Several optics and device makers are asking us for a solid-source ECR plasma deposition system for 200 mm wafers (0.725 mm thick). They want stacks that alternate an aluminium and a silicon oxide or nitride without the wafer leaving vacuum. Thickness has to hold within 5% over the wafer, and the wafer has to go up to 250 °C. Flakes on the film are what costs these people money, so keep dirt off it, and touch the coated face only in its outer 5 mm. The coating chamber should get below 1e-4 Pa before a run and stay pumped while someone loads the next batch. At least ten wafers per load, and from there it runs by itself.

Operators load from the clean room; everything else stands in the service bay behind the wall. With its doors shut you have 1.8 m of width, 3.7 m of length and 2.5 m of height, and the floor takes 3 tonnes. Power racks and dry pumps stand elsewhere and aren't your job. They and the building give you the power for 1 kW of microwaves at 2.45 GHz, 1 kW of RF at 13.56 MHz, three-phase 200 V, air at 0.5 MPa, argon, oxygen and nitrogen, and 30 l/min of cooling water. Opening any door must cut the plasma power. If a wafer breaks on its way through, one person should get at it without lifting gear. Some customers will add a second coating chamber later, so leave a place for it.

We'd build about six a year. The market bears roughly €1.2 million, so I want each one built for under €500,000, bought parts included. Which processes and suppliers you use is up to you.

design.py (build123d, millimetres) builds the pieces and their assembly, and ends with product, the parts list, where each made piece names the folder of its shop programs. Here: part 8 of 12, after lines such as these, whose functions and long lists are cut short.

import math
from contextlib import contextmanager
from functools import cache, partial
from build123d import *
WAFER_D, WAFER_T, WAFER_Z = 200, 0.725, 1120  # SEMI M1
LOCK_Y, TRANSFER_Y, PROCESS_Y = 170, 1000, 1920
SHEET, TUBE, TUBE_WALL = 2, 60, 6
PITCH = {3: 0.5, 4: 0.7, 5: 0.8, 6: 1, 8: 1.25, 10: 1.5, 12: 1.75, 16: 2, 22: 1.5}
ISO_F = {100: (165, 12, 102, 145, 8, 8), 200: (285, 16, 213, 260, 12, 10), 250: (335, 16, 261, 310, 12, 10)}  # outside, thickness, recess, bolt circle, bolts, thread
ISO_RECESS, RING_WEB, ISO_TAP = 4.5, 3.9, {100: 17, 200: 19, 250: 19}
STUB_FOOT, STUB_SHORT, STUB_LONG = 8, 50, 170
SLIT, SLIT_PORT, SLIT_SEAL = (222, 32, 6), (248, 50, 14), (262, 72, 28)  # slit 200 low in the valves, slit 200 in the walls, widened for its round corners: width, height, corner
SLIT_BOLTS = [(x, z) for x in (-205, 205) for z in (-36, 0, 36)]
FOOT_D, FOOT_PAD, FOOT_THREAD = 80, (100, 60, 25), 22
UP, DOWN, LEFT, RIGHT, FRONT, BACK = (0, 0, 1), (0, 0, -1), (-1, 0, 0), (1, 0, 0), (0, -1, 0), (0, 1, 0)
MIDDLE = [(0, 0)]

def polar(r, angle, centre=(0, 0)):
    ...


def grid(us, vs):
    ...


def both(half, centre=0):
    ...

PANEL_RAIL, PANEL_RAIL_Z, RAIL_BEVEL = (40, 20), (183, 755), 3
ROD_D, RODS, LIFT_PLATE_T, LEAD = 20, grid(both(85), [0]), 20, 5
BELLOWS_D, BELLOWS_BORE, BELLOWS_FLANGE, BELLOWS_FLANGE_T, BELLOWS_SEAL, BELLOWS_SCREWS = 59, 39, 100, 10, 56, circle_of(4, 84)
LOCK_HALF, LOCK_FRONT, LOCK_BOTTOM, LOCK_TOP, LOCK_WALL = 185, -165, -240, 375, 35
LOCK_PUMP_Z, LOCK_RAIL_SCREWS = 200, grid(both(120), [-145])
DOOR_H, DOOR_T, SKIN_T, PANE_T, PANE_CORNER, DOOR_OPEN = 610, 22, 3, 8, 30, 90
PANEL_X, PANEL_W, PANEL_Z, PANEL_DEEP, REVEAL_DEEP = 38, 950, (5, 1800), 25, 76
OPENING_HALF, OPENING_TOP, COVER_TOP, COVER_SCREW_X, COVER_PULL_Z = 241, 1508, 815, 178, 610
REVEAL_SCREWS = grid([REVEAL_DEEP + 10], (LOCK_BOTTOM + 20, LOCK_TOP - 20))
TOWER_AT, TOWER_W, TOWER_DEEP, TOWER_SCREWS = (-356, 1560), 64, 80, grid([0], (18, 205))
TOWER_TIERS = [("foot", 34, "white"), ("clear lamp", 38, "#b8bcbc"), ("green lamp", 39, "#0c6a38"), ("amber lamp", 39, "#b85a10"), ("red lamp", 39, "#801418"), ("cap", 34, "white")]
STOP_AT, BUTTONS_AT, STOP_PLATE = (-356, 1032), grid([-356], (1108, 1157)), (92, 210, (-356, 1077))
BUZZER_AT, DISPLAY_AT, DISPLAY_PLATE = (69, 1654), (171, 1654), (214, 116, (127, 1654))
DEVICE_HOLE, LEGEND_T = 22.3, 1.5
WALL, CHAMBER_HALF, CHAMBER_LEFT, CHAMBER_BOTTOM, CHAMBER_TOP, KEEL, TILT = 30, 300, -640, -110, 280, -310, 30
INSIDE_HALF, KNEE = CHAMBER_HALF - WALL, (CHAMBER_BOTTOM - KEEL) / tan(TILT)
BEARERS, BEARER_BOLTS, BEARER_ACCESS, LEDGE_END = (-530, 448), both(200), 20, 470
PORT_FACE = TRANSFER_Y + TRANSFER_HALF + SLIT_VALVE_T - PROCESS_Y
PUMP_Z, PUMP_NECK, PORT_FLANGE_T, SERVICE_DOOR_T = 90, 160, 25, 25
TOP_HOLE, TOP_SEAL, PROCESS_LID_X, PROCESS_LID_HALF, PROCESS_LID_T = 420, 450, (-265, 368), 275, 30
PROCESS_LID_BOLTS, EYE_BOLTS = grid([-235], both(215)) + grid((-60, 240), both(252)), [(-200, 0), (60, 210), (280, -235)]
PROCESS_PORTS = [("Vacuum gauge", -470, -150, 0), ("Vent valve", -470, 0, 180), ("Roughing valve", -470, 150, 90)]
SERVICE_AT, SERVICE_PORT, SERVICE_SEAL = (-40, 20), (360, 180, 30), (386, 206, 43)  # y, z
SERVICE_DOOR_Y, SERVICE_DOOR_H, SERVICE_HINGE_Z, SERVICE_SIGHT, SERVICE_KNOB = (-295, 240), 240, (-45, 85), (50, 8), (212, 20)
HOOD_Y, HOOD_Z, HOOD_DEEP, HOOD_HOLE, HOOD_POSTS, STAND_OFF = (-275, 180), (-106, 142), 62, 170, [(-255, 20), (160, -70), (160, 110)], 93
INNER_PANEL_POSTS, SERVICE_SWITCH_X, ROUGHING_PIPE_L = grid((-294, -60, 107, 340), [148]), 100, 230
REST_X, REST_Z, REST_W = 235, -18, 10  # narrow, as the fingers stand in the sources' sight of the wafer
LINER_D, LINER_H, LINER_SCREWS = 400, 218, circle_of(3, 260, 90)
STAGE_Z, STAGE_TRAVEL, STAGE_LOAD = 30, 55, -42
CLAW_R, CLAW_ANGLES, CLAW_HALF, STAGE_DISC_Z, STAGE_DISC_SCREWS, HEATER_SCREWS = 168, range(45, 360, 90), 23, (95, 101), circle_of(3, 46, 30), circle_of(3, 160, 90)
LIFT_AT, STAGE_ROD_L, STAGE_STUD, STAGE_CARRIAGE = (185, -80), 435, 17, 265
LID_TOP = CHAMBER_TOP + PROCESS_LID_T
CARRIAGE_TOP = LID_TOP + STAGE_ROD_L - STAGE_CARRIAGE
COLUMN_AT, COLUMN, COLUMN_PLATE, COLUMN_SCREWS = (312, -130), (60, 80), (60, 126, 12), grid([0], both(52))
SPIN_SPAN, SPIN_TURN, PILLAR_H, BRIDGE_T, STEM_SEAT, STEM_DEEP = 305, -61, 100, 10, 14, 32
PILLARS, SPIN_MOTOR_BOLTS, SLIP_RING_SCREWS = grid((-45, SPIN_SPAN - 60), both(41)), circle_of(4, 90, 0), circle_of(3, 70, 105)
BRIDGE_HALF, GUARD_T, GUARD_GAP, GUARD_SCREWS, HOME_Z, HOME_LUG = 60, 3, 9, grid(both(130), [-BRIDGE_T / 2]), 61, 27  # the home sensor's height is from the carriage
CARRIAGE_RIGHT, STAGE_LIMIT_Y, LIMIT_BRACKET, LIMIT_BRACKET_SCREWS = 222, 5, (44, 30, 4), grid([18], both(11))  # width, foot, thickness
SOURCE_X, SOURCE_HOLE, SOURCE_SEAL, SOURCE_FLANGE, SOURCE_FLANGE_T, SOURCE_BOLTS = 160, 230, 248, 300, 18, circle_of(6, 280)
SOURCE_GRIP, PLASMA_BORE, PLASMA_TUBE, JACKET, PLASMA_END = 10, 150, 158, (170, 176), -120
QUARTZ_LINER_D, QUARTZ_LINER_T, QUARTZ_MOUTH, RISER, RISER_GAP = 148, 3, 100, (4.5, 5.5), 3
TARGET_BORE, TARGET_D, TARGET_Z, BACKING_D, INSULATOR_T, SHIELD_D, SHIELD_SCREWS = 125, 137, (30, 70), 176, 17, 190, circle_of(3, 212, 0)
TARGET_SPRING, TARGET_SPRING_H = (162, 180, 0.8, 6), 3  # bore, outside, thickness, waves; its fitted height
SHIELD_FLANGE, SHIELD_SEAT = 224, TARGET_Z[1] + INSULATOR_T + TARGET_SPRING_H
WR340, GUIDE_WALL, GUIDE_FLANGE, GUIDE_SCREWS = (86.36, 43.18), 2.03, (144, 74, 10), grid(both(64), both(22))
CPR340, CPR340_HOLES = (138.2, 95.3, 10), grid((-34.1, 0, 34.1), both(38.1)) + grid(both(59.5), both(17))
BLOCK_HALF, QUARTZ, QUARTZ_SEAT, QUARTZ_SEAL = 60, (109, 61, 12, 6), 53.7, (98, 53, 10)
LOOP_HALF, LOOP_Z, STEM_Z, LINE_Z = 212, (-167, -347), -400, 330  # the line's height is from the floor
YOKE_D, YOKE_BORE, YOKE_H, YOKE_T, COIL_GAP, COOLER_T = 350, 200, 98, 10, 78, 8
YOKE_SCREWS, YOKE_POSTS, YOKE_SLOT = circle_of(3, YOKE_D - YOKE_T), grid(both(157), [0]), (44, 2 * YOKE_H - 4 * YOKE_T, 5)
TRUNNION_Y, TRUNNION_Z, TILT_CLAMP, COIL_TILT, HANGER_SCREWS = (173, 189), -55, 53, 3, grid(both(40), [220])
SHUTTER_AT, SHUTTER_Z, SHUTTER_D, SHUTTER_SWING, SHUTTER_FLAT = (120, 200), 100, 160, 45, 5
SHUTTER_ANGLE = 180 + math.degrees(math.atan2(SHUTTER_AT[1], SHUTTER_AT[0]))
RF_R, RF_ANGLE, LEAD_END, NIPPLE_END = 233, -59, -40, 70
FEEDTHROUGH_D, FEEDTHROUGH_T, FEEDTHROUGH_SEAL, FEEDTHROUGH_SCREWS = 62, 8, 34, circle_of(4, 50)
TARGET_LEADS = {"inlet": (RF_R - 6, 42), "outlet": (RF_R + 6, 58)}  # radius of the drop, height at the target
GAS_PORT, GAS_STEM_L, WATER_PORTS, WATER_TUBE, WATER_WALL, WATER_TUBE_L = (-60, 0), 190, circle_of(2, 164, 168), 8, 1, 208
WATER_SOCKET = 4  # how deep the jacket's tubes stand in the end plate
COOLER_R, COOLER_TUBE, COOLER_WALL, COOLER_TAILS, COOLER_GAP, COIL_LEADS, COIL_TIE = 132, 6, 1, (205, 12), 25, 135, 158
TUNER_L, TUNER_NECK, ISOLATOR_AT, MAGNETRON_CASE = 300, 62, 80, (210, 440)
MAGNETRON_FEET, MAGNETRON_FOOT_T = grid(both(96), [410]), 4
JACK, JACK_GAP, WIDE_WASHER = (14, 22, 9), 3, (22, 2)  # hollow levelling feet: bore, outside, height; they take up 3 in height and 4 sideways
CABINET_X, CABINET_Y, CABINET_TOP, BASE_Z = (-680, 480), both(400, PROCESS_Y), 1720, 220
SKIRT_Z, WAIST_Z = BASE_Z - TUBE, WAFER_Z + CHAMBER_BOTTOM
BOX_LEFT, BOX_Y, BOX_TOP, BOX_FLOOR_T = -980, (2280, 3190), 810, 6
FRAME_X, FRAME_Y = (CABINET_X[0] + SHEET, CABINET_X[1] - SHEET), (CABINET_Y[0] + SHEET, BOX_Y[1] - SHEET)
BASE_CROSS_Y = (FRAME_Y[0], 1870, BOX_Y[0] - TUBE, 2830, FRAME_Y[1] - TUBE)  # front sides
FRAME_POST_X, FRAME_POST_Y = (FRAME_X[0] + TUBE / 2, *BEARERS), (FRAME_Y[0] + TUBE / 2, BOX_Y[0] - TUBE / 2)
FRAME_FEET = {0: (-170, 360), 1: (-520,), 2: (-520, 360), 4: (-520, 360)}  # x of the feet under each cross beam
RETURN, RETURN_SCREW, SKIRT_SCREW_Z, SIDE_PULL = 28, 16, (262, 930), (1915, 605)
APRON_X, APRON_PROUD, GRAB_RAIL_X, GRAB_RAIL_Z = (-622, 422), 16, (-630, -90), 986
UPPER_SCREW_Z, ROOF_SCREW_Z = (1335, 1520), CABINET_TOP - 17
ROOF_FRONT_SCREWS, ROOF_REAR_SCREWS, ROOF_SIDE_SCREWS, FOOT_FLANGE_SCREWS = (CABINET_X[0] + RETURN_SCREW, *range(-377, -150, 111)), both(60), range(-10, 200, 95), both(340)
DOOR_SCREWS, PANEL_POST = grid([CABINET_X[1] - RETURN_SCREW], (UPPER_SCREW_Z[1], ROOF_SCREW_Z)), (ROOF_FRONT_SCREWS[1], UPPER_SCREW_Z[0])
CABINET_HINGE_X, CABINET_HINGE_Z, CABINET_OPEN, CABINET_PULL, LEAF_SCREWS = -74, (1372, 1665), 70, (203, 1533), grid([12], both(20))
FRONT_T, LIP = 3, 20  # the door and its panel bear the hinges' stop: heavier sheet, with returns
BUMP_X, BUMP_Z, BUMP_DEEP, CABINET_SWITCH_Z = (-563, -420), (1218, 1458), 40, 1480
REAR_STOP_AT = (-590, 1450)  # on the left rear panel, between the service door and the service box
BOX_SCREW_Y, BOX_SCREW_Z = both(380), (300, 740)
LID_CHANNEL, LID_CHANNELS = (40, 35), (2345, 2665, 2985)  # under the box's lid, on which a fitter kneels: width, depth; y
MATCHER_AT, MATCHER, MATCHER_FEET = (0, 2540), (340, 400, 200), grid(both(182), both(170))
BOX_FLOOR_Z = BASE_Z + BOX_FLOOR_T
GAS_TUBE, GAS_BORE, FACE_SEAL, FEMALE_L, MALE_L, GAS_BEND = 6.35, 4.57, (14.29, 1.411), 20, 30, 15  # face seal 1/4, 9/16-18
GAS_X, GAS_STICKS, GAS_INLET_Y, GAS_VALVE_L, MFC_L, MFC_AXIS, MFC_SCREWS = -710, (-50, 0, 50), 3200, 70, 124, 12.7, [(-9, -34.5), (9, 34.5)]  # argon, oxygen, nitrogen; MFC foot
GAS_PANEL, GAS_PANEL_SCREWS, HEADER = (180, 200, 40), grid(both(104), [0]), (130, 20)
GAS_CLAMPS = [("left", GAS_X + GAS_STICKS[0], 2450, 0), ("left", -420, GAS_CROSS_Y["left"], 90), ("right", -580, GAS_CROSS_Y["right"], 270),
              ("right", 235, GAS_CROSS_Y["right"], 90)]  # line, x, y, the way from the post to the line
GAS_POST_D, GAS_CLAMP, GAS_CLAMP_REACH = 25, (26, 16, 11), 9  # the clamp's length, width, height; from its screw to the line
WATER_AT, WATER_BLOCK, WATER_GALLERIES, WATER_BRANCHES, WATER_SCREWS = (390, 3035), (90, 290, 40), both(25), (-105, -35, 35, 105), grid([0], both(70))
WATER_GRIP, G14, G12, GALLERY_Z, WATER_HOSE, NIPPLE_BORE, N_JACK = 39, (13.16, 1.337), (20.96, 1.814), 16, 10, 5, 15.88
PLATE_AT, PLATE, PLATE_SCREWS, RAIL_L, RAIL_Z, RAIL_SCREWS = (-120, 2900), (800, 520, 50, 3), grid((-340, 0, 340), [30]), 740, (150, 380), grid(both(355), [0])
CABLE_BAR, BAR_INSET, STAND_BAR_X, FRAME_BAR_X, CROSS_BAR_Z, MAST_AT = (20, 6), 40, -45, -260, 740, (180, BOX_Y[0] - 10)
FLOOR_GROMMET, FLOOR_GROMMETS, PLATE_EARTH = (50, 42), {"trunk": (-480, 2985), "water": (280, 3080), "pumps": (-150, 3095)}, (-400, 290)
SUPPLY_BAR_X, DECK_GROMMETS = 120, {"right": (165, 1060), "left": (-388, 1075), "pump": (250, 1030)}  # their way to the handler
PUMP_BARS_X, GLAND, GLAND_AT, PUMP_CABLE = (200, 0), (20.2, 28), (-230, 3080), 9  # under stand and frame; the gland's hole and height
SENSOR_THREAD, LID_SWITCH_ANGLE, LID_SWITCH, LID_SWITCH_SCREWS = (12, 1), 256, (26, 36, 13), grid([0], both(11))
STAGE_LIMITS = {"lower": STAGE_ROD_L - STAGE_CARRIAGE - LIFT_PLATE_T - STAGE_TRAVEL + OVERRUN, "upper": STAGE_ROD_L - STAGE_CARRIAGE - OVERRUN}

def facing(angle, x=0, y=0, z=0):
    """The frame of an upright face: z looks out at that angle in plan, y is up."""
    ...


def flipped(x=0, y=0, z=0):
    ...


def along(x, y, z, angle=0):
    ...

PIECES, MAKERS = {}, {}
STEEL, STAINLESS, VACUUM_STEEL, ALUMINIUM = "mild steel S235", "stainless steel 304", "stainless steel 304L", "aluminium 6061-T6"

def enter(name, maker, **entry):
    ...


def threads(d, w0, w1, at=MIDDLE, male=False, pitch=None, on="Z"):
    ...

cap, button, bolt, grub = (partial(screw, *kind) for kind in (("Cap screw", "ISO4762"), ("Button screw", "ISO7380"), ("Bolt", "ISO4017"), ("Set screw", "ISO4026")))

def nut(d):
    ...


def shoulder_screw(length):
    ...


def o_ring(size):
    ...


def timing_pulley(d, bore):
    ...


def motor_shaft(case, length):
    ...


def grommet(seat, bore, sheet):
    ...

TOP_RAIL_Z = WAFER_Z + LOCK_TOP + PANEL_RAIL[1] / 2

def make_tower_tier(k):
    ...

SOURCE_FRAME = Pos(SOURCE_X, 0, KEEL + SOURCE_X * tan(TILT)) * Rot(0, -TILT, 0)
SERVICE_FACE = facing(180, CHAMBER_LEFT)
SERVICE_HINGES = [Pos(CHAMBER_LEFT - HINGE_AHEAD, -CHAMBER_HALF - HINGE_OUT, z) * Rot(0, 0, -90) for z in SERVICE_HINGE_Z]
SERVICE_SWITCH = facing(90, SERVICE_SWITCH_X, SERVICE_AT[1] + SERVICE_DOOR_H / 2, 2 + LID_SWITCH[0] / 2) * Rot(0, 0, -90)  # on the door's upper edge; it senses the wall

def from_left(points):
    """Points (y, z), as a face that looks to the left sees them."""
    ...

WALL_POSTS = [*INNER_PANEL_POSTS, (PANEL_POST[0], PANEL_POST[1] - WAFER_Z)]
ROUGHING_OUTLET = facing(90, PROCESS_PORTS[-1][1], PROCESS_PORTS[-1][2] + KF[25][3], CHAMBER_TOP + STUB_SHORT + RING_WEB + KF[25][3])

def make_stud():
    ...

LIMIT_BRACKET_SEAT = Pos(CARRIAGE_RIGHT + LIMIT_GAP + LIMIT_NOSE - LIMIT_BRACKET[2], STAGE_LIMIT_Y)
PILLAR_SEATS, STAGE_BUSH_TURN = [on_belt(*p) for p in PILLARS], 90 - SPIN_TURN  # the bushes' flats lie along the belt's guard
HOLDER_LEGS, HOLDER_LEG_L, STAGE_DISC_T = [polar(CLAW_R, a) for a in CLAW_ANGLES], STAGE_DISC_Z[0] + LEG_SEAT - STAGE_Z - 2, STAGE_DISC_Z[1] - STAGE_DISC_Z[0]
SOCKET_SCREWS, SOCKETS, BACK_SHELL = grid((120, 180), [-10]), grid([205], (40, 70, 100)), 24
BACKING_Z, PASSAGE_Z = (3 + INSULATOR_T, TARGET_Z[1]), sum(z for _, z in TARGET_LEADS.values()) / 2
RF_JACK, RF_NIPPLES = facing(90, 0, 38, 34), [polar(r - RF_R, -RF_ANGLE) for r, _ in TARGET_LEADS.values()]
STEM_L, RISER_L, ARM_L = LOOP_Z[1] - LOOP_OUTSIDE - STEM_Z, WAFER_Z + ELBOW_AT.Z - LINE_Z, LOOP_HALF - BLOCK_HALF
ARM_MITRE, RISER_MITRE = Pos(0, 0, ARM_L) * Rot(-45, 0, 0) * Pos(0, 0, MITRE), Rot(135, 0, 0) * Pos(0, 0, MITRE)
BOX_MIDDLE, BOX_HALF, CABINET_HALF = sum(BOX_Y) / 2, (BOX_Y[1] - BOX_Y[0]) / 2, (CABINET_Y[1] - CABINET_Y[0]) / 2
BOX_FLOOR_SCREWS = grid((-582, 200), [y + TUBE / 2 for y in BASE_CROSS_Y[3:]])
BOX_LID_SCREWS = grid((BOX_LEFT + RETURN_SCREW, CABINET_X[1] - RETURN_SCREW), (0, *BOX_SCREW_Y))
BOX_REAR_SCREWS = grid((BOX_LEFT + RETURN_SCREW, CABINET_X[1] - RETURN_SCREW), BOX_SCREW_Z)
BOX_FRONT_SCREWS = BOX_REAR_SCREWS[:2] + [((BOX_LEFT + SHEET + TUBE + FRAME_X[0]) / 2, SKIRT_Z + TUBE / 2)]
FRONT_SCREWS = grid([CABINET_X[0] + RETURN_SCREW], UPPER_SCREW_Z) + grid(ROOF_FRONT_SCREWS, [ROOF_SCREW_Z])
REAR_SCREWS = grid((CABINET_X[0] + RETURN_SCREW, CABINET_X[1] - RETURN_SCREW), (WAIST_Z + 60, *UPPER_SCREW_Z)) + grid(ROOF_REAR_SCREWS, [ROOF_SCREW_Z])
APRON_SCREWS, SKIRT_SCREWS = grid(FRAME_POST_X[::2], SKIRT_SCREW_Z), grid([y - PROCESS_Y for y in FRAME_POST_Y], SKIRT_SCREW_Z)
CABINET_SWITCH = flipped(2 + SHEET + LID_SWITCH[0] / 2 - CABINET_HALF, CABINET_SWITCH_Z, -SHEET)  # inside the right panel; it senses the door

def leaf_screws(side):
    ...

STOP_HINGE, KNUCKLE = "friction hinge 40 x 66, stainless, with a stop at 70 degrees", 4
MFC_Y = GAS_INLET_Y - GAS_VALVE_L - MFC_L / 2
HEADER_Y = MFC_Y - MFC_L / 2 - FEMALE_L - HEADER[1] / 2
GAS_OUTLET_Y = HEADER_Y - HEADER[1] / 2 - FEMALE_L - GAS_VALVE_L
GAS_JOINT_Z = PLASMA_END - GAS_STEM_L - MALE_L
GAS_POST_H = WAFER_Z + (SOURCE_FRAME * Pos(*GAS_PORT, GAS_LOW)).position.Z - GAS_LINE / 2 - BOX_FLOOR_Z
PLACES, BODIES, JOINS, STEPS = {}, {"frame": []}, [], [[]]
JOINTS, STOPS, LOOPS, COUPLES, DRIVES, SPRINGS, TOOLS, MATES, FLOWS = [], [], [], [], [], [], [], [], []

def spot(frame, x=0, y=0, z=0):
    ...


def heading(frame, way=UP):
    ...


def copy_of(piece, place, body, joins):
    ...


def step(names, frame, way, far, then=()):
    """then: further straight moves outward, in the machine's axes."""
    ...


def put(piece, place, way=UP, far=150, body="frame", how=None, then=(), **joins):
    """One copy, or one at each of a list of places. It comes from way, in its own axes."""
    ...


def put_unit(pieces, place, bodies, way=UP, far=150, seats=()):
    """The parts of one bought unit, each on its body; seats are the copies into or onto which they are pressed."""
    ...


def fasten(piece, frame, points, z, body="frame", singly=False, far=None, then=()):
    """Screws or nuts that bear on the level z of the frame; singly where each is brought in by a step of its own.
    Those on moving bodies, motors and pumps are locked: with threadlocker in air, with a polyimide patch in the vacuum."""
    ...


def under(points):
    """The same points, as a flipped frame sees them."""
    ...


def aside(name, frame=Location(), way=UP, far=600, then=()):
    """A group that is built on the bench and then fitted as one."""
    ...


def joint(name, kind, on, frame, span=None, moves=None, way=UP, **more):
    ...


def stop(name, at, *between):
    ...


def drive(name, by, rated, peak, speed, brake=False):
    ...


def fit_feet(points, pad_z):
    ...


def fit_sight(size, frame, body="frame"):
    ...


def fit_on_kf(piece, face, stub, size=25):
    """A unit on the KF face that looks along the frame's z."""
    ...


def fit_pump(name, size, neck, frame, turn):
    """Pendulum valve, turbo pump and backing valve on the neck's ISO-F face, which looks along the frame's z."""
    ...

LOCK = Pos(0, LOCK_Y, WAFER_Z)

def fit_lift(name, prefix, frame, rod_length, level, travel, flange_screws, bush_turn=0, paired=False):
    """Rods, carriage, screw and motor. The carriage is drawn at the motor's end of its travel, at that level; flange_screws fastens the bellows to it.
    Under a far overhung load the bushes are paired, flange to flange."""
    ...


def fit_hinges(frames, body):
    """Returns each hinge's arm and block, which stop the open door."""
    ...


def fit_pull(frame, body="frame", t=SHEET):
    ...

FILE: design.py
def fit_wall_panel():
    face = facing(-90, PANEL_X)
    put("Panel reveal", Pos(LOCK_HALF, 0, WAFER_Z), far=650)
    fasten(button(4, 10), facing(0, LOCK_HALF, 0, WAFER_Z), REVEAL_SCREWS, SHEET, singly=True)
    put("Top panel rail", Pos(PANEL_X, SHEET, TOP_RAIL_Z))
    fasten(cap(8, 35), LOCK, LOCK_RAIL_SCREWS, LOCK_TOP + PANEL_RAIL[1])
    with aside("wall panel", face, far=200):
        put("Wall panel", face)
        put("Stop plate", face * Pos(*STOP_PLATE[2]), far=20)
        put("Display plate", face * Pos(*DISPLAY_PLATE[2]), far=20)
        put("Stop guard", face * Pos(*STOP_AT, LEGEND_T), far=20)
        devices = [(("Stop button body", "Stop button head"), STOP_AT, 2), (("Buzzer",), BUZZER_AT, 0), (("Display case", "Display face"), DISPLAY_AT, 0)]
        for pieces, at, raised in devices + [(("Push button body", "Push button lens"), at, 0) for at in BUTTONS_AT]:
            put_unit(pieces, face * Pos(*at, LEGEND_T + raised), ("frame", "frame"), far=100)
            put("Fixing ring", face * flipped(*at, -SHEET), far=50)
        tiers = [enter(f"Signal tower {part}", partial(make_tower_tier, k), bought="wall-mounted signal tower, four LED tiers, 24 V 5 W", material="PC", finish=f"{colour} plastic", grams=80)
                 for k, (part, _, colour) in enumerate(TOWER_TIERS)]
        for tier, point in zip((tiers[0], tiers[-1]), TOWER_SCREWS):
            PIECES[tier]["threads"] = threads(4, 0, 10, [point])
        put_unit(tiers, face * Pos(*TOWER_AT), ["frame"] * len(tiers), far=30)
        fasten(button(4, 10), face * flipped(*TOWER_AT), under(TOWER_SCREWS), SHEET)
    for angle in (180, 0):
        fasten(button(6, 8), facing(angle, PANEL_X, 14), grid([0], (*PANEL_RAIL_Z, TOP_RAIL_Z)), PANEL_W / 2)
    with aside("lower cover", face, far=100):
        put("Lower cover", face)
        fit_pull(face * Pos(0, COVER_PULL_Z))
    fasten(button(8, 12), face, grid(both(COVER_SCREW_X), PANEL_RAIL_Z), 0)


PROCESS = Pos(0, PROCESS_Y, WAFER_Z)
SOURCES = {"right": PROCESS * SOURCE_FRAME, "left": PROCESS * Rot(0, 0, 180) * SOURCE_FRAME}


def fit_process_chamber():
    port, pump = PROCESS * facing(90, 0, PORT_FACE), PROCESS * facing(90, 0, CHAMBER_HALF + PUMP_NECK + ISO_F[250][1], PUMP_Z)
    put(enter("Stud M8x100", make_stud, bought="ROD M8x100", material=STAINLESS, finish="stainless"), [port * Pos(x, z, PORT_FLANGE_T + 9) for x, z in SLIT_BOLTS], far=80)
    with aside("process chamber", way=BACK, far=40, then=[(0, 0, 600)]):  # TIG welded from the inside
        front = put("Chamber front wall", PROCESS * Pos(0, -CHAMBER_HALF))
        slopes = [put("Source floor", SOURCES["right"], BACK, weld=front)]
        slopes.append(put("Source floor", SOURCES["left"], FRONT, 600, weld=[front, *slopes]))
        floor = put("Chamber floor", PROCESS * Pos(BEARERS[0], 0, CHAMBER_BOTTOM), BACK, 600, weld=[front, slopes[1]])
        left = put("Chamber left wall", PROCESS * Pos(CHAMBER_LEFT, 0), LEFT, weld=[front, floor])
        right = put("Chamber right wall", PROCESS * Pos(KNEE, 0), RIGHT, weld=[front, slopes[0]])
        rear = put("Chamber rear wall", PROCESS * Pos(0, INSIDE_HALF), BACK, weld=[*slopes, floor, left, right])
        with aside("chamber roof", far=400):
            roof = put("Chamber roof", PROCESS * Pos(0, 0, CHAMBER_TOP), weld=[front, rear, left, right])
            put("Rest post", [PROCESS * Pos(x, 0, REST_Z + 2) for x in both(REST_X)], DOWN, weld=roof)
            stubs = put("Weld stub", [PROCESS * Pos(x, y, CHAMBER_TOP) for _, x, y, _ in PROCESS_PORTS], weld=roof)
        put("Chamber ledge", PROCESS * Pos(BEARERS[1], 0, CHAMBER_BOTTOM), RIGHT, weld=right)
        put("Slit port", PROCESS * Pos(0, PORT_FACE), FRONT, weld=front)
        neck = put("Pump neck", PROCESS * facing(90, 0, CHAMBER_HALF, PUMP_Z), weld=rear)
        flange = put("Pump flange", pump, weld=neck)
        put(o_ring(SLIT_SEAL), port * flipped(), far=20)
    fasten(nut(8), port, SLIT_BOLTS, PORT_FLANGE_T, singly=True)
    fasten(cap(12, 20), PROCESS * flipped(z=CHAMBER_BOTTOM), grid(BEARERS, BEARER_BOLTS), TUBE_WALL, singly=True, far=TUBE + 17)
    fit_pump("process pump gate", 250, flange, pump * Rot(0, 0, 90), 180)
    for stub, (piece, x, y, turn) in zip(stubs, PROCESS_PORTS):
        unit = fit_on_kf(piece, PROCESS * along(x, y, CHAMBER_TOP + STUB_SHORT, turn), stub)
    MATES.append([fit_on_kf("Roughing pipe", PROCESS * ROUGHING_OUTLET, unit), "KF25 flange", spot(PROCESS * ROUGHING_OUTLET, z=RING_WEB + ROUGHING_PIPE_L), BACK])  # to the dry pump

    face, body = PROCESS * SERVICE_FACE, "service door"
    put(o_ring(SERVICE_SEAL), face * Pos(*from_left([SERVICE_AT])[0]), far=20)
    with aside(body, face, far=150):
        door = put("Service door", face, body=body)
        put("Door screen", face * Pos(*from_left([SERVICE_SIGHT])[0], SHEET), DOWN, 20, body, weld=door)
    hinges = [PROCESS * frame for frame in SERVICE_HINGES]
    stop(body, DOOR_OPEN, *fit_hinges(hinges, body)[-1])
    stop(body, 0, door, left)
    fit_sight("door", face * Pos(*from_left([SERVICE_SIGHT])[0], SERVICE_DOOR_T), body)
    put("Lid switch", face * SERVICE_SWITCH, body=body)
    fasten(cap(4, 20), face * SERVICE_SWITCH, LID_SWITCH_SCREWS, LID_SWITCH[2], body)
    put("Stand off", [face * Pos(*p, SERVICE_DOOR_T) for p in from_left(HOOD_POSTS)], far=20, body=body)
    knob, turns = face * Pos(*from_left([SERVICE_KNOB])[0], SERVICE_DOOR_T), 27 * 360
    put("Hand screw", knob, far=50, body="hand screw")
    joint(body, "hinge", "frame", hinges[0], (0, DOOR_OPEN), after={"hand screw": turns})
    joint("hand screw", "screw", "frame", knob, (0, turns), pitch=PITCH[10], comes_out=True)


def over_stage(place):
    """The way from there out through the top of the chamber."""
    x, y, _ = spot(place)
    return (-x, PROCESS_Y - y, 0), (0, 0, 500)


def cooled(inlet, outlet):
    FLOWS.append({"of": "water", "bar": 4, "in": inlet, "out": outlet, "bore": 3.5})


def fit_source(hand):
    frame, coils, sense = SOURCES[hand], f"{hand} coil tilt", 1 if hand == "right" else -1
    below, outward = heading(frame, (0, 0, -250)), (sense * 500, 0, 0)
    window, lead = frame * Pos(0, 0, LOOP_Z[0]), frame * Rot(0, 0, RF_ANGLE)
    sockets = [window * flipped(*p, GUIDE_FLANGE[1] / 2 + WATER_SOCKET) for p in WATER_PORTS]
    put(o_ring(SOURCE_SEAL), frame * flipped(), far=200)
    with aside(f"{hand} source", frame, DOWN, 260):
        flange = put("Source flange", frame)
        tubes = [put(name, frame * Pos(0, 0, PLASMA_END), DOWN, weld=flange) for name in ("Plasma tube", "Water jacket")]
        with aside(f"{hand} end plate", frame, DOWN, 150):
            end = put("Plasma end plate", frame * Pos(0, 0, PLASMA_END), weld=tubes)
            put("Jacket riser", frame * Pos(*WATER_PORTS[1], PLASMA_END), far=20, weld=end)
            put("Jacket tube", sockets, far=20, weld=end)  # welded all round while the plate is bare
            stem = put("Gas stem", frame * flipped(*GAS_PORT, PLASMA_END), far=20, weld=end)  # welded on the vacuum side, and dressed flush for the quartz floor
        put("Window block", window, DOWN, 230, weld=end)  # slid over the gas stem, and welded from the inside, round the throat
        put("Male fitting", frame * flipped(*GAS_PORT, GAS_JOINT_Z), weld=stem)
        floor = put("Quartz floor", frame * Pos(0, 0, PLASMA_END), rests=end)
        put("Quartz liner", frame * Pos(0, 0, PLASMA_END + QUARTZ_LINER_T), rests=floor)
        put("Lower shield", frame)
        put("Target insulator", frame * Pos(0, 0, BACKING_Z[0] - INSULATOR_T))
        for angle in (90, -90):
            put(o_ring(QUARTZ_SEAL), window * facing(angle) * Pos(0, 0, QUARTZ_SEAT), far=60)
            put("Microwave window", window * facing(angle) * Pos(0, 0, QUARTZ_SEAT), far=60)

    fasten(cap(8, 25), frame * flipped(), SOURCE_BOLTS, SOURCE_GRIP, singly=True, far=330)
    cooled(*(spot(socket, z=WATER_TUBE_L - 2) for socket in sockets))
    seats = frame * flipped(*SHUTTER_AT), frame * flipped(*polar(RF_R, RF_ANGLE))
    shutter = f"{hand} shutter"
    for seat in seats:
        put(o_ring(FEEDTHROUGH_SEAL), seat, far=100)
    actuator = put_unit(("Shutter actuator", "Shutter shaft"), seats[0], ("frame", shutter), far=200)
    feedthrough = put("Power feedthrough", seats[1], far=150)
    for seat in seats:
        fasten(cap(5, 14), seat, FEEDTHROUGH_SCREWS, FEEDTHROUGH_T, singly=True, far=150)
    out_at_the_top = [(0, 0, 140), *over_stage(lead * Pos(RF_R / 3, 0, 120))]
    with aside(f"{hand} target", frame, far=110, then=out_at_the_top):
        backing = put("Backing tube", lead)
        sleeve = put("Backing sleeve", lead, braze=backing)
        for which in TARGET_LEADS:
            put(f"Target {which} tube", lead, RIGHT, 20, braze=sleeve, clamp=feedthrough)
        put("Silicon target" if hand == "left" else "Aluminium target", frame * Pos(0, 0, TARGET_Z[0]), solder=backing)  # with indium
    cooled(*(spot(seats[1], *p, NIPPLE_END - 2) for p in RF_NIPPLES))
    put("Target insulator", frame * flipped(z=BACKING_Z[1] + INSULATOR_T), DOWN, 170, then=[(0, 0, 500)])
    put("Target spring", frame * Pos(0, 0, SHIELD_SEAT - TARGET_SPRING_H / 2), far=160, then=[(0, 0, 500)])
    with aside(f"{hand} shield", frame, far=110, then=out_at_the_top):
        shield = put("Target shield", frame)
        put("Shield collar", frame * flipped(z=SHIELD_SEAT), weld=shield)
        put("Lead cover", lead, RIGHT, 20, weld=shield)
    fasten(cap(4, 12), frame, SHIELD_SCREWS, 4, far=170, then=[(0, 0, 500)])
    blade = frame * along(*SHUTTER_AT, SHUTTER_Z, SHUTTER_ANGLE)
    with aside(shutter, frame, far=25, then=[heading(frame, (-60, 0, 0)), (0, 0, 170), *over_stage(frame * Pos(-20, 70, SHUTTER_Z + 25))]):
        hub = put("Shutter hub", blade, body=shutter)
        put("Shutter", blade, body=shutter, weld=hub)
        put(grub(6, 12), blade * facing(0, SHUTTER_FLAT + 12, 0, -10), far=14, body=shutter)
    joint(shutter, "hinge", "frame", frame * Pos(*SHUTTER_AT), (0, SHUTTER_SWING), way=DOWN)
    drive(shutter, actuator, 2, 2.5, 90)

    pivot, cups = frame * Pos(0, 0, TRUNNION_Z), [window * Pos(0, 0, COIL_GAP / 2), window * flipped(z=-COIL_GAP / 2)]
    with aside(f"{hand} magnet", frame, DOWN, 320, [outward]):
        upper = put("Coil yoke", cups[0], body=coils)
        posts = put("Yoke post", [window * Pos(*p) for p in YOKE_POSTS], DOWN, body=coils, weld=upper)
        yokes = upper, put("Coil yoke", cups[1], body=coils, weld=posts)
        for turn in (0, 180):
            put("Trunnion pad", pivot * Rot(0, 0, turn), BACK, body=coils, weld=upper)
        for cup, yoke in zip(cups, yokes):  # bedded on polyimide film in heat-conducting epoxy
            with aside(f"cooler in {yoke}", cup, far=150):
                cooler = put("Coil cooler", cup * along(0, 0, YOKE_T, COIL_LEADS), body=coils, glue=yoke)
                put("Cooler tube", cup * along(0, 0, YOKE_T, COIL_LEADS), body=coils, braze=cooler)
            cooled(*(spot(PLACES["Cooler tube"][-1], COOLER_TAILS[0] - 2, y, COOLER_T - COOLER_TUBE / 2) for y in both(COOLER_TAILS[1])))
            put("Magnet coil", cup * Pos(0, 0, YOKE_T + COOLER_T), body=coils, glue=cooler)
            put("Yoke lid", cup * Pos(0, 0, YOKE_H - YOKE_T), body=coils)
            fasten(cap(5, 20), cup, YOKE_SCREWS, YOKE_H, coils)
    for turn in (0, 180):
        side = frame * Rot(0, 0, turn)
        hanger = put("Coil hanger", side, BACK, 20, then=[below, outward])
        fasten(cap(8, 25), side * flipped(), under(HANGER_SCREWS), 12, singly=True, far=330)
        cheek = side * facing(90, 0, TRUNNION_Y[1], TRUNNION_Z)
        fasten(shoulder_screw(16), cheek, MIDDLE, 0, coils, then=[below, outward])
        clamp = fasten(cap(8, 25), cheek, [(0, -TILT_CLAMP)], 15.8, coils, then=[below, outward])[0]
    joint(coils, "hinge", "frame", pivot, both(COIL_TILT), way=BACK, holds_by=[clamp, hanger])
    for angle in both(COIL_TILT):
        stop(coils, angle, clamp, hanger)

    mouths = [(frame * facing(angle, *polar(BLOCK_HALF, angle), LOOP_Z[0]), frame * facing(angle, *polar(BLOCK_HALF, angle), LOOP_Z[1]) * Rot(0, 0, 180)) for angle in (90, -90)]
    for turn, ends in zip((0, 180), mouths):
        with aside(f"{hand} branch {turn}", ends[0], far=120, then=[(0, 0, -210), heading(ends[0], (0, 0, -100)), outward]):
            middle = ends[0] * Pos(0, (LOOP_Z[1] - LOOP_Z[0]) / 2)
            put("Waveguide branch", middle * Rot(0, 0, 180), RIGHT, 20, weld=put("Waveguide branch", middle))
            put("Guide gasket", [mouth * flipped() for mouth in ends], far=10)
        fasten(cap(6, 20), ends[0], GUIDE_SCREWS, GUIDE_FLANGE[2], far=260)
    corner = Pos(spot(frame, z=STEM_Z)[0], PROCESS_Y, LINE_Z)
    line = corner * facing(90, 0, ARM_L)
    with aside(f"{hand} tee", frame, DOWN, 68):
        tee = [put("Waveguide tee", frame * facing(90, 0, -BLOCK_HALF, LOOP_Z[1]))]
        tee.append(put("Waveguide tee", frame * facing(-90, 0, BLOCK_HALF, LOOP_Z[1]), RIGHT, 20, weld=tee))
        stem = put("Waveguide stem", frame * Pos(0, 0, STEM_Z), DOWN, weld=tee)
        upright = put(f"{hand.capitalize()} riser", corner, DOWN, weld=stem)
        level = put("Waveguide arm", line * flipped(), DOWN, weld=upright)
        put("Mitre plate", corner * RISER_MITRE, far=20, weld=[upright, level])
        put("Line flange", line * flipped(), DOWN, 20, weld=level)
    for _, mouth in mouths:
        fasten(cap(6, 20), mouth, GUIDE_SCREWS, GUIDE_FLANGE[2], far=260)
    head = line * Pos(0, 0, TUNER_L)
    step([copy_of("Tuner", line, "frame", {}), copy_of("Magnetron head", head, "frame", {})], line, UP, 5, [(0, 0, 10), (-sense * 60, 0, 0), (0, 1100, 0)])
    fasten(cap(6, 20), line * flipped(), [(-sense * u, v) for u, v in CPR340_HOLES], CPR340[2], singly=True)  # the innermost first
    fasten("Foot screw", head * Rot(-90, 0, 0), under(MAGNETRON_FEET), BOX_FLOOR_Z + JACK[2] - LINE_Z, far=20)  # last, when the feet are set to the flange


def fit_stage():
    top, carriage_top, lift, spin = PROCESS * Pos(0, 0, LID_TOP), PROCESS * Pos(0, 0, CARRIAGE_TOP), "stage lift", "stage spin"
    upper, belt_line = carriage_top * flipped(z=-LIFT_PLATE_T), carriage_top * Rot(0, 0, SPIN_TURN)
    bridge = belt_line * Pos(0, 0, PILLAR_H + BRIDGE_T)
    for turn, inward in ((0, -1), (180, 1)):
        frame = PROCESS * along(0, 0, REST_Z, turn)
        put("Rest finger", frame, LEFT, 150, then=[(0, 0, 500)])
        put(cap(6, 20), frame * flipped(REST_X, 0, -3), far=22, then=[(inward * 200, 0, 0), (0, 0, 500)])
    put(o_ring(TOP_SEAL), PROCESS * Pos(0, 0, CHAMBER_TOP), far=20)
    with aside("stage", far=400):
        put("Process lid", top)
        ceiling = PROCESS * Pos(0, 0, CHAMBER_TOP)
        with aside("liner", way=DOWN, far=100):
            put("Stage liner", ceiling * flipped(z=-SHEET), weld=put("Lid liner", ceiling))
        fasten(button(5, 10), ceiling * flipped(), under(LINER_SCREWS), SHEET)
        put(o_ring(BELLOWS_SEAL), top, far=20)
        with aside("stage bellows", far=50):
            bellows = put("Stage bellows", top * Pos(0, 0, BELLOWS_FLANGE_T), weld=put("Bellows flange", top))
            put("Bellows flange", upper, DOWN, body=lift)
        SPRINGS.append({"copy": bellows, "from": ["frame", spot(top, z=BELLOWS_FLANGE_T)], "to": [lift, spot(upper, z=BELLOWS_FLANGE_T)]})
        fasten(cap(5, 20), top, BELLOWS_SCREWS, BELLOWS_FLANGE_T, singly=True)
        put(o_ring(BELLOWS_SEAL), upper, DOWN, 20, lift)
        fit_lift(lift, "Stage", top * along(*LIFT_AT, STAGE_ROD_L, 90) * flipped(), STAGE_ROD_L, STAGE_CARRIAGE, STAGE_TRAVEL,
                 lambda: fasten(cap(5, 20), upper, BELLOWS_SCREWS, BELLOWS_FLANGE_T, lift, True), STAGE_BUSH_TURN, paired=True)
        ends = top * Pos(*COLUMN_AT), top * flipped(*COLUMN_AT, STAGE_ROD_L)
        with aside("stage column", way=RIGHT, far=150):
            column = put("Stage column", ends[0] * Pos(0, 0, COLUMN_PLATE[2]))
            for end in ends:
                put("Column plate", end, DOWN, weld=column)
        for end in ends:
            fasten(cap(8, 25), end, COLUMN_SCREWS, COLUMN_PLATE[2], singly=True)
        put(o_ring(BELLOWS_SEAL), carriage_top, far=20, body=lift)
        rotor = put_unit(("Stage feedthrough", "Stage feedthrough rotor"), carriage_top * Rot(0, 0, 45), (lift, spin))[1]
        fasten(cap(5, 20), carriage_top * Rot(0, 0, 45), BELLOWS_SCREWS, BELLOWS_FLANGE_T, lift)
        with aside("holder", way=DOWN, far=350):
            shaft = put("Stage shaft", PROCESS * Pos(0, 0, STAGE_DISC_Z[1]), body=spin, clamp=rotor)
            put("Stage disc", PROCESS * Pos(0, 0, STAGE_DISC_Z[0]), DOWN, body=spin)
            fasten(cap(5, 14), PROCESS * flipped(z=STAGE_DISC_Z[0]), under(STAGE_DISC_SCREWS), 0, spin)
            put("Heater", PROCESS * Pos(0, 0, STAGE_DISC_Z[0]), DOWN, body=spin)
            claws = []
            for angle in CLAW_ANGLES:
                with aside(f"claw {angle}", way=DOWN, far=100):
                    claws.append(put("Holder claw", PROCESS * along(0, 0, STAGE_Z, angle), body=spin))
                    put("Holder leg", PROCESS * along(*polar(CLAW_R, angle), STAGE_Z + 2, angle), far=10, body=spin, weld=claws[-1])
            fasten(cap(5, 14), PROCESS, HOLDER_LEGS + HEATER_SCREWS, STAGE_DISC_Z[1], spin)
        wheel = put(timing_pulley(76, 25), belt_line * Pos(0, 0, PILLAR_H - 32), far=50, body=spin, clamp=shaft)
        put("Bridge pillar", [belt_line * Pos(*p) for p in PILLARS], far=20, body=lift, then=[(0, 0, 100), (-400, 0, 0)])
        with aside("spin drive", belt_line, RIGHT, 480):
            put("Drive bridge", bridge * Pos(0, 0, -BRIDGE_T), body=lift)
            motor = put_unit(("Spin motor", motor_shaft("Spin motor", 40)), bridge * flipped(SPIN_SPAN), (lift, "spin motor"), DOWN, 60)
            fasten(cap(6, 20), bridge * flipped(SPIN_SPAN), SPIN_MOTOR_BOLTS, BRIDGE_T, lift)
            pinion = put(timing_pulley(38, 12), belt_line * Pos(SPIN_SPAN, 0, PILLAR_H - 32), DOWN, 50, "spin motor", clamp=motor[1])
            put("Socket bracket", bridge, body=lift)
            fasten(button(4, 10), bridge, SOCKET_SCREWS, 4, lift)
            put("Panel socket", [bridge * facing(-90, x, -25, z) for x, z in SOCKETS], far=20, body=lift)
        fasten(cap(6, 20), bridge, PILLARS[:3], -6.5, lift, True)
        fasten(cap(6, 20), bridge, PILLARS[3:], -6.5, lift, far=30, then=[(400, 0, 0)])
        belt = put("Spin belt", belt_line * Pos(0, 0, PILLAR_H - 29.5), body=lift, how={"in_place": "wound"})  # endless: laid round the shaft before the bridge goes on
        put_unit(("Slip ring", "Slip ring rotor"), bridge, (lift, spin), far=60)
        fasten(cap(4, 12), bridge, SLIP_RING_SCREWS, 5, lift)
        for turn in (0, 180):
            guard = bridge * along(SPIN_SPAN / 2, 0, 0, turn)
            put("Belt guard", guard, LEFT, 450, lift)
            fasten(button(4, 10), guard * facing(90), GUARD_SCREWS, BRIDGE_HALF + GUARD_T, lift, True)
        put("Limit sensor", belt_line * facing(90, 0, BRIDGE_HALF + GUARD_T, HOME_Z), far=50, body=lift)
        foot = top * LIMIT_BRACKET_SEAT
        put("Limit bracket", foot, RIGHT)
        fasten(cap(4, 12), foot, LIMIT_BRACKET_SCREWS, LIMIT_BRACKET[2])
        put("Limit sensor", [foot * facing(0, LIMIT_BRACKET[2], 0, z) for z in STAGE_LIMITS.values()], far=50)
    fasten(cap(10, 45), top, PROCESS_LID_BOLTS, 0, singly=True)
    joint(spin, "hinge", lift, carriage_top)
    joint("spin motor", "hinge", lift, bridge * Pos(SPIN_SPAN, 0))
    COUPLES.append({"follows": "spin motor", "drive": spin, "between": [pinion, wheel], "belt": belt})
    drive(spin, motor, 12, 20, 120)
    TOOLS.append({"on": claws[0], "at": spot(PROCESS, z=STAGE_Z), "payload_kg": 0.3})
    MATES.append([claws[0], "wafer pocket 200", spot(PROCESS, z=STAGE_Z), UP])


def fit_process_frame():
    with aside("process frame", way=BACK, far=300):
        rails = [put("Base rail", along(FRAME_X[0] + TUBE, FRAME_Y[0], BASE_Z, 90))]
        cross = put("Base cross beam", [along(FRAME_X[0] + TUBE, y, BASE_Z) for y in BASE_CROSS_Y], weld=rails)
        rails.append(put("Base rail", along(FRAME_X[1], FRAME_Y[0], BASE_Z, 90), weld=cross))
        stubs = put("Outrigger stub", [along(BOX_LEFT + SHEET + TUBE, y, BASE_Z) for y in (BOX_Y[0] + SHEET, BASE_CROSS_Y[-1])], weld=rails[0])
        put("Outrigger rail", along(BOX_LEFT + SHEET, FRAME_Y[1], BASE_Z, -90), weld=stubs)
        for x, carriers in zip(FRAME_POST_X, (rails[:1] * 2, cross[:3:2], rails[1:] * 2)):
            posts = [put("Frame post", Pos(x, y, BASE_Z), weld=carrier) for y, carrier in zip(FRAME_POST_Y, carriers)]
            put("Bearer", along(x + TUBE / 2, FRAME_Y[0], WAIST_Z, 90), weld=posts)
        feet = []
        for k, xs in FRAME_FEET.items():
            feet += grid(xs, [BASE_CROSS_Y[k] + TUBE / 2])
            put("Foot pad", [Pos(x, y, SKIRT_Z - FOOT_PAD[2]) for x, y in feet[-len(xs):]], DOWN, 40, weld=cross[k])
        put("Long cable bar", Pos(FRAME_BAR_X, BASE_CROSS_Y[0] + TUBE / 2, SKIRT_Z), DOWN, 40, weld=cross[:4])
        mast = put("Long cable bar", facing(0, *MAST_AT, BASE_Z), far=40, weld=cross[2])
        put("Long cable bar", [Pos(x, BASE_CROSS_Y[0] + TUBE / 2, SKIRT_Z) for x in (-FRAME_BAR_X, SUPPLY_BAR_X, PUMP_BARS_X[1])], DOWN, 40, weld=cross[:4])
        put("Short cable bar", facing(-90, FRAME_POST_X[-1], BOX_Y[0], CROSS_BAR_Z) * Rot(0, 0, 90), DOWN, 40, weld=[mast, *(f"Frame post-{k}" for k in (2, 4, 6))])
        fit_feet(feet, SKIRT_Z - FOOT_PAD[2])
        put("Box floor", Pos(0, BOX_MIDDLE, BASE_Z))
        fasten(cap(6, 20), Location(), BOX_FLOOR_SCREWS, BOX_FLOOR_Z)
        put(grommet(*FLOOR_GROMMET, BOX_FLOOR_T), [Pos(*at, BASE_Z) for at in FLOOR_GROMMETS.values()], far=20, snap="Box floor-1")
        put("Matcher", Pos(*MATCHER_AT, BOX_FLOOR_Z))
        fasten(cap(6, 20), Pos(*MATCHER_AT, BOX_FLOOR_Z), MATCHER_FEET, 4)
        with aside("apron", way=FRONT, far=100):
            apron = put("Apron", Pos(0, CABINET_Y[0]))
            put("Grab rail", facing(0, GRAB_RAIL_X[0], CABINET_Y[0] - APRON_PROUD - 10, GRAB_RAIL_Z), LEFT, weld=apron)
        fasten(button(4, 8), facing(-90, 0, CABINET_Y[0]), APRON_SCREWS, 0)


CABINET_SIDES, FROM_BEHIND = {"left": facing(180, CABINET_X[0], PROCESS_Y), "right": facing(0, CABINET_X[1], PROCESS_Y)}, Rot(0, 180, 0)
REAR_STOP = facing(90, REAR_STOP_AT[0], CABINET_Y[1] + 2, REAR_STOP_AT[1])


def fit_right_panel():
    """It carries the door's switch, and so goes on before the wiring."""
    face = CABINET_SIDES["right"]
    with aside("upper right panel", face, far=150):
        put("Upper right panel", face)
        put("Lid switch", face * CABINET_SWITCH)
        fasten(cap(4, 20), face * CABINET_SWITCH * flipped(), LID_SWITCH_SCREWS, SHEET)
        fasten(nut(4), face * CABINET_SWITCH, LID_SWITCH_SCREWS, LID_SWITCH[2])
    fasten(button(4, 8), face * Rot(-90, 0, 0), grid(FOOT_FLANGE_SCREWS, [RETURN_SCREW]), WAIST_Z + SHEET)

def fit_cabinet():
    front, rear, small = facing(-90, 0, FRAME_Y[0] - FRONT_T), facing(-90, 0, CABINET_Y[1]), button(4, 8)
    wall = PROCESS * facing(-90, 0, -CHAMBER_HALF)
    put("Stand off", [wall * Pos(*p) for p in INNER_PANEL_POSTS], far=15)
    put("Gate panel", wall * Pos(0, 0, STAND_OFF), BACK, 400)
    fasten(button(5, 10), wall, INNER_PANEL_POSTS, STAND_OFF + SHEET)
    put("Panel post", wall * Pos(*WALL_POSTS[-1]), far=15, then=[(-700, 0, 0)])
    for (hand, face), sense in zip(CABINET_SIDES.items(), (-1, 1)):
        with aside(f"{hand} skirt", face, far=60):
            put("Side skirt", face if sense > 0 else face * Pos(0, 0, -SHEET) * FROM_BEHIND)
            fit_pull(face * Pos(sense * (SIDE_PULL[0] - PROCESS_Y), SIDE_PULL[1]))
        fasten(small, face, [(sense * u, z) for u, z in SKIRT_SCREWS], 0)
    put("Upper left panel", CABINET_SIDES["left"], far=150)
    fasten(small, CABINET_SIDES["left"] * Rot(-90, 0, 0), [(FOOT_FLANGE_SCREWS[0], RETURN_SCREW)], WAIST_Z + SHEET)
    put("Cabinet roof", Pos(0, PROCESS_Y, CABINET_TOP), far=550)
    for face, sense in zip(CABINET_SIDES.values(), (-1, 1)):
        fasten(small, face, [(sense * y, ROOF_SCREW_Z) for y in ROOF_SIDE_SCREWS], 0)
    with aside("upper front panel", front, far=LIP + 5, then=[(0, 0, 750)]):
        put("Front blister", front * Pos(sum(BUMP_X) / 2, sum(BUMP_Z) / 2, BUMP_DEEP), weld=put("Upper front panel", front))
    fasten(small, front, FRONT_SCREWS, 0)
    fasten(button(5, 10), front, [PANEL_POST], 0)
    body = "cabinet door"
    with aside(body, front, far=60):
        door = put("Cabinet door", front, body=body)
        fit_pull(front * Pos(*CABINET_PULL), body, FRONT_T)
    for z in CABINET_HINGE_Z:
        knuckle = front * Pos(CABINET_HINGE_X, z, KNUCKLE)
        leaves = put_unit(("Fixed leaf", "Moving leaf"), knuckle, ("frame", body), far=30)
    for side, owner in ((-1, "frame"), (1, body)):
        fasten(button(4, 8), front, leaf_screws(side), 2, owner)
    undone = {f"{which} door screw": 12 * 360 for which in ("lower", "upper")}
    for (name, turns), at in zip(undone.items(), DOOR_SCREWS):
        fasten(small, front, [at], 0, name)
        joint(name, "screw", "frame", front * Pos(*at), (0, turns), pitch=PITCH[4], comes_out=True)
    joint(body, "hinge", "frame", knuckle, (0, CABINET_OPEN), way=FRONT, holds_by=leaves, after=undone)
    stop(body, 0, door, "Upper right panel-1")
    stop(body, CABINET_OPEN, *leaves)

    ends = facing(180, BOX_LEFT, BOX_MIDDLE), facing(0, CABINET_X[1], BOX_MIDDLE)
    for face in ends:
        put("Box side", face)
        fasten(small, face, grid(BOX_SCREW_Y, [SKIRT_Z + TUBE / 2]), 0)
    put("Box front", facing(-90, 0, BOX_Y[0]), LEFT, 350)
    fasten(small, facing(-90, 0, BOX_Y[0]), BOX_FRONT_SCREWS, 0)
    with aside("box lid", way=BACK, far=45, then=[(0, 0, 35), (0, 900, 0)]):
        put("Lid channel", [Pos(0, y, BOX_TOP - SHEET) for y in LID_CHANNELS], DOWN, 20, weld=put("Box lid", Pos(0, BOX_MIDDLE, BOX_TOP)))
    with aside("left rear panel", rear, DOWN, 48, [(-700, 0, 0)]):
        put("Left rear panel", rear)
        put("Stop guard", REAR_STOP * Pos(0, 0, -2), far=20)
        put_unit(("Stop button body", "Stop button head"), REAR_STOP, ("frame", "frame"), far=100)
        put("Fixing ring", REAR_STOP * flipped(z=-2 - SHEET), far=50)
    put("Right rear panel", rear, RIGHT, 500)
    fasten(small, rear * FROM_BEHIND, from_left(REAR_SCREWS), 0)
    fasten(small, Pos(0, BOX_MIDDLE, BOX_TOP), BOX_LID_SCREWS, 0)
    wire_process_pump(put("Cable gland", Pos(*GLAND_AT, BOX_TOP), far=20, snap="Box lid-1"))
    put("Box rear", facing(-90, 0, BOX_Y[1]), DOWN)
    fasten(small, facing(90, 0, BOX_Y[1]), from_left(BOX_REAR_SCREWS), 0)


def fit_gas():
    axis = BOX_FLOOR_Z + GAS_PANEL[2] + MFC_AXIS
    for hand, x in (("left", GAS_STICKS[0]), ("right", GAS_STICKS[-1])):
        source, outlet = SOURCES[hand], facing(90, GAS_X + x, GAS_OUTLET_Y, axis)
        with aside(f"{hand} gas line", source, DOWN, 14, [heading(source, (-40, 0, 0)), (0, 1400, 0)]):  # orbital welds
            line = put(f"{hand.capitalize()} gas line", Pos(GAS_X, MFC_Y, axis))
            put("Male fitting", outlet, weld=line)
            put("Female fitting", source * Pos(*GAS_PORT, GAS_JOINT_Z), weld=line)
    foot, middle = Pos(GAS_X, MFC_Y, BOX_FLOOR_Z), facing(-90, GAS_X, HEADER_Y, axis)
    with aside("gas panel", way=BACK, far=450):
        put("Gas panel", foot)
        for x in GAS_STICKS:
            put("Flow controller", facing(-90, GAS_X + x, MFC_Y, axis), BACK)
            fasten(button(4, 8), foot * flipped(x, 0, GAS_PANEL[2]), MFC_SCREWS, SHEET)
            mouth = facing(-90, GAS_X + x, GAS_INLET_Y, axis)
            put("Gas valve", mouth, DOWN)
            inlet = put("Female fitting", mouth, DOWN)  # the plant's line is welded to it
        outlets = [middle * Pos(x, 0, HEADER[1] / 2 + FEMALE_L) for x in GAS_STICKS[::2]]
        with aside("gas header", middle, far=60):
            header = put("Gas header", middle)
            put("Female fitting", [middle * flipped(x, 0, -HEADER[1] / 2 - FEMALE_L) for x in GAS_STICKS], weld=header)
            put("Female fitting", outlets, weld=header)
            put("Pressure switch", facing(180, GAS_X - HEADER[0] / 2, HEADER_Y, axis), weld=header)
        put("Gas valve", outlets)
    fasten(button(6, 8), foot, GAS_PANEL_SCREWS, SHEET)
    for hand, x, y, turn in GAS_CLAMPS:
        seat = along(x, y, BOX_FLOOR_Z, turn) * Pos(-GAS_CLAMP_REACH, 0)
        put("Gas line post", seat, LEFT, 10, then=[(0, 0, 600)])
        fasten(cap(8, 25), seat * flipped(), MIDDLE, BOX_FLOOR_T)
        put("Gas line clamp", seat * Pos(0, 0, GAS_POST_H), far=20, clamp=f"{hand.capitalize()} gas line-1")
    MATES.append([inlet, "weld end 6.35", spot(mouth, z=-FEMALE_L), BACK])
    # Argon and oxygen join the same header from their own sticks, and are not listed
    FLOWS.extend({"of": "nitrogen", "bar": 2, "in": spot(mouth, z=2 - FEMALE_L), "out": spot(source, *GAS_PORT, PLASMA_END - 2), "bore": 3} for source in SOURCES.values())


def fit_water():
    foot = Pos(*WATER_AT, BOX_FLOOR_Z)
    put("Water manifold", foot)
    fasten(cap(6, 45), foot, WATER_SCREWS, WATER_GRIP)
    put("Hose tail", [foot * facing(90, x, WATER_BLOCK[1] / 2, GALLERY_Z) for x in WATER_GALLERIES])
    for piece, x in zip(("Water fitting", "Flow switch"), WATER_GALLERIES):
        put(piece, [foot * Pos(x, y, WATER_BLOCK[2]) for y in WATER_BRANCHES])
    supply = foot * Pos(WATER_GALLERIES[0], 0)
    cooled(spot(supply, 0, WATER_BLOCK[1] / 2 + 38, GALLERY_Z), spot(supply, 0, WATER_BRANCHES[0], WATER_BLOCK[2] + 22))


PLATE_EARTH_SEAT = facing(90, PLATE_EARTH[0], PLATE_AT[1] + PLATE[3], PLATE_EARTH[1])
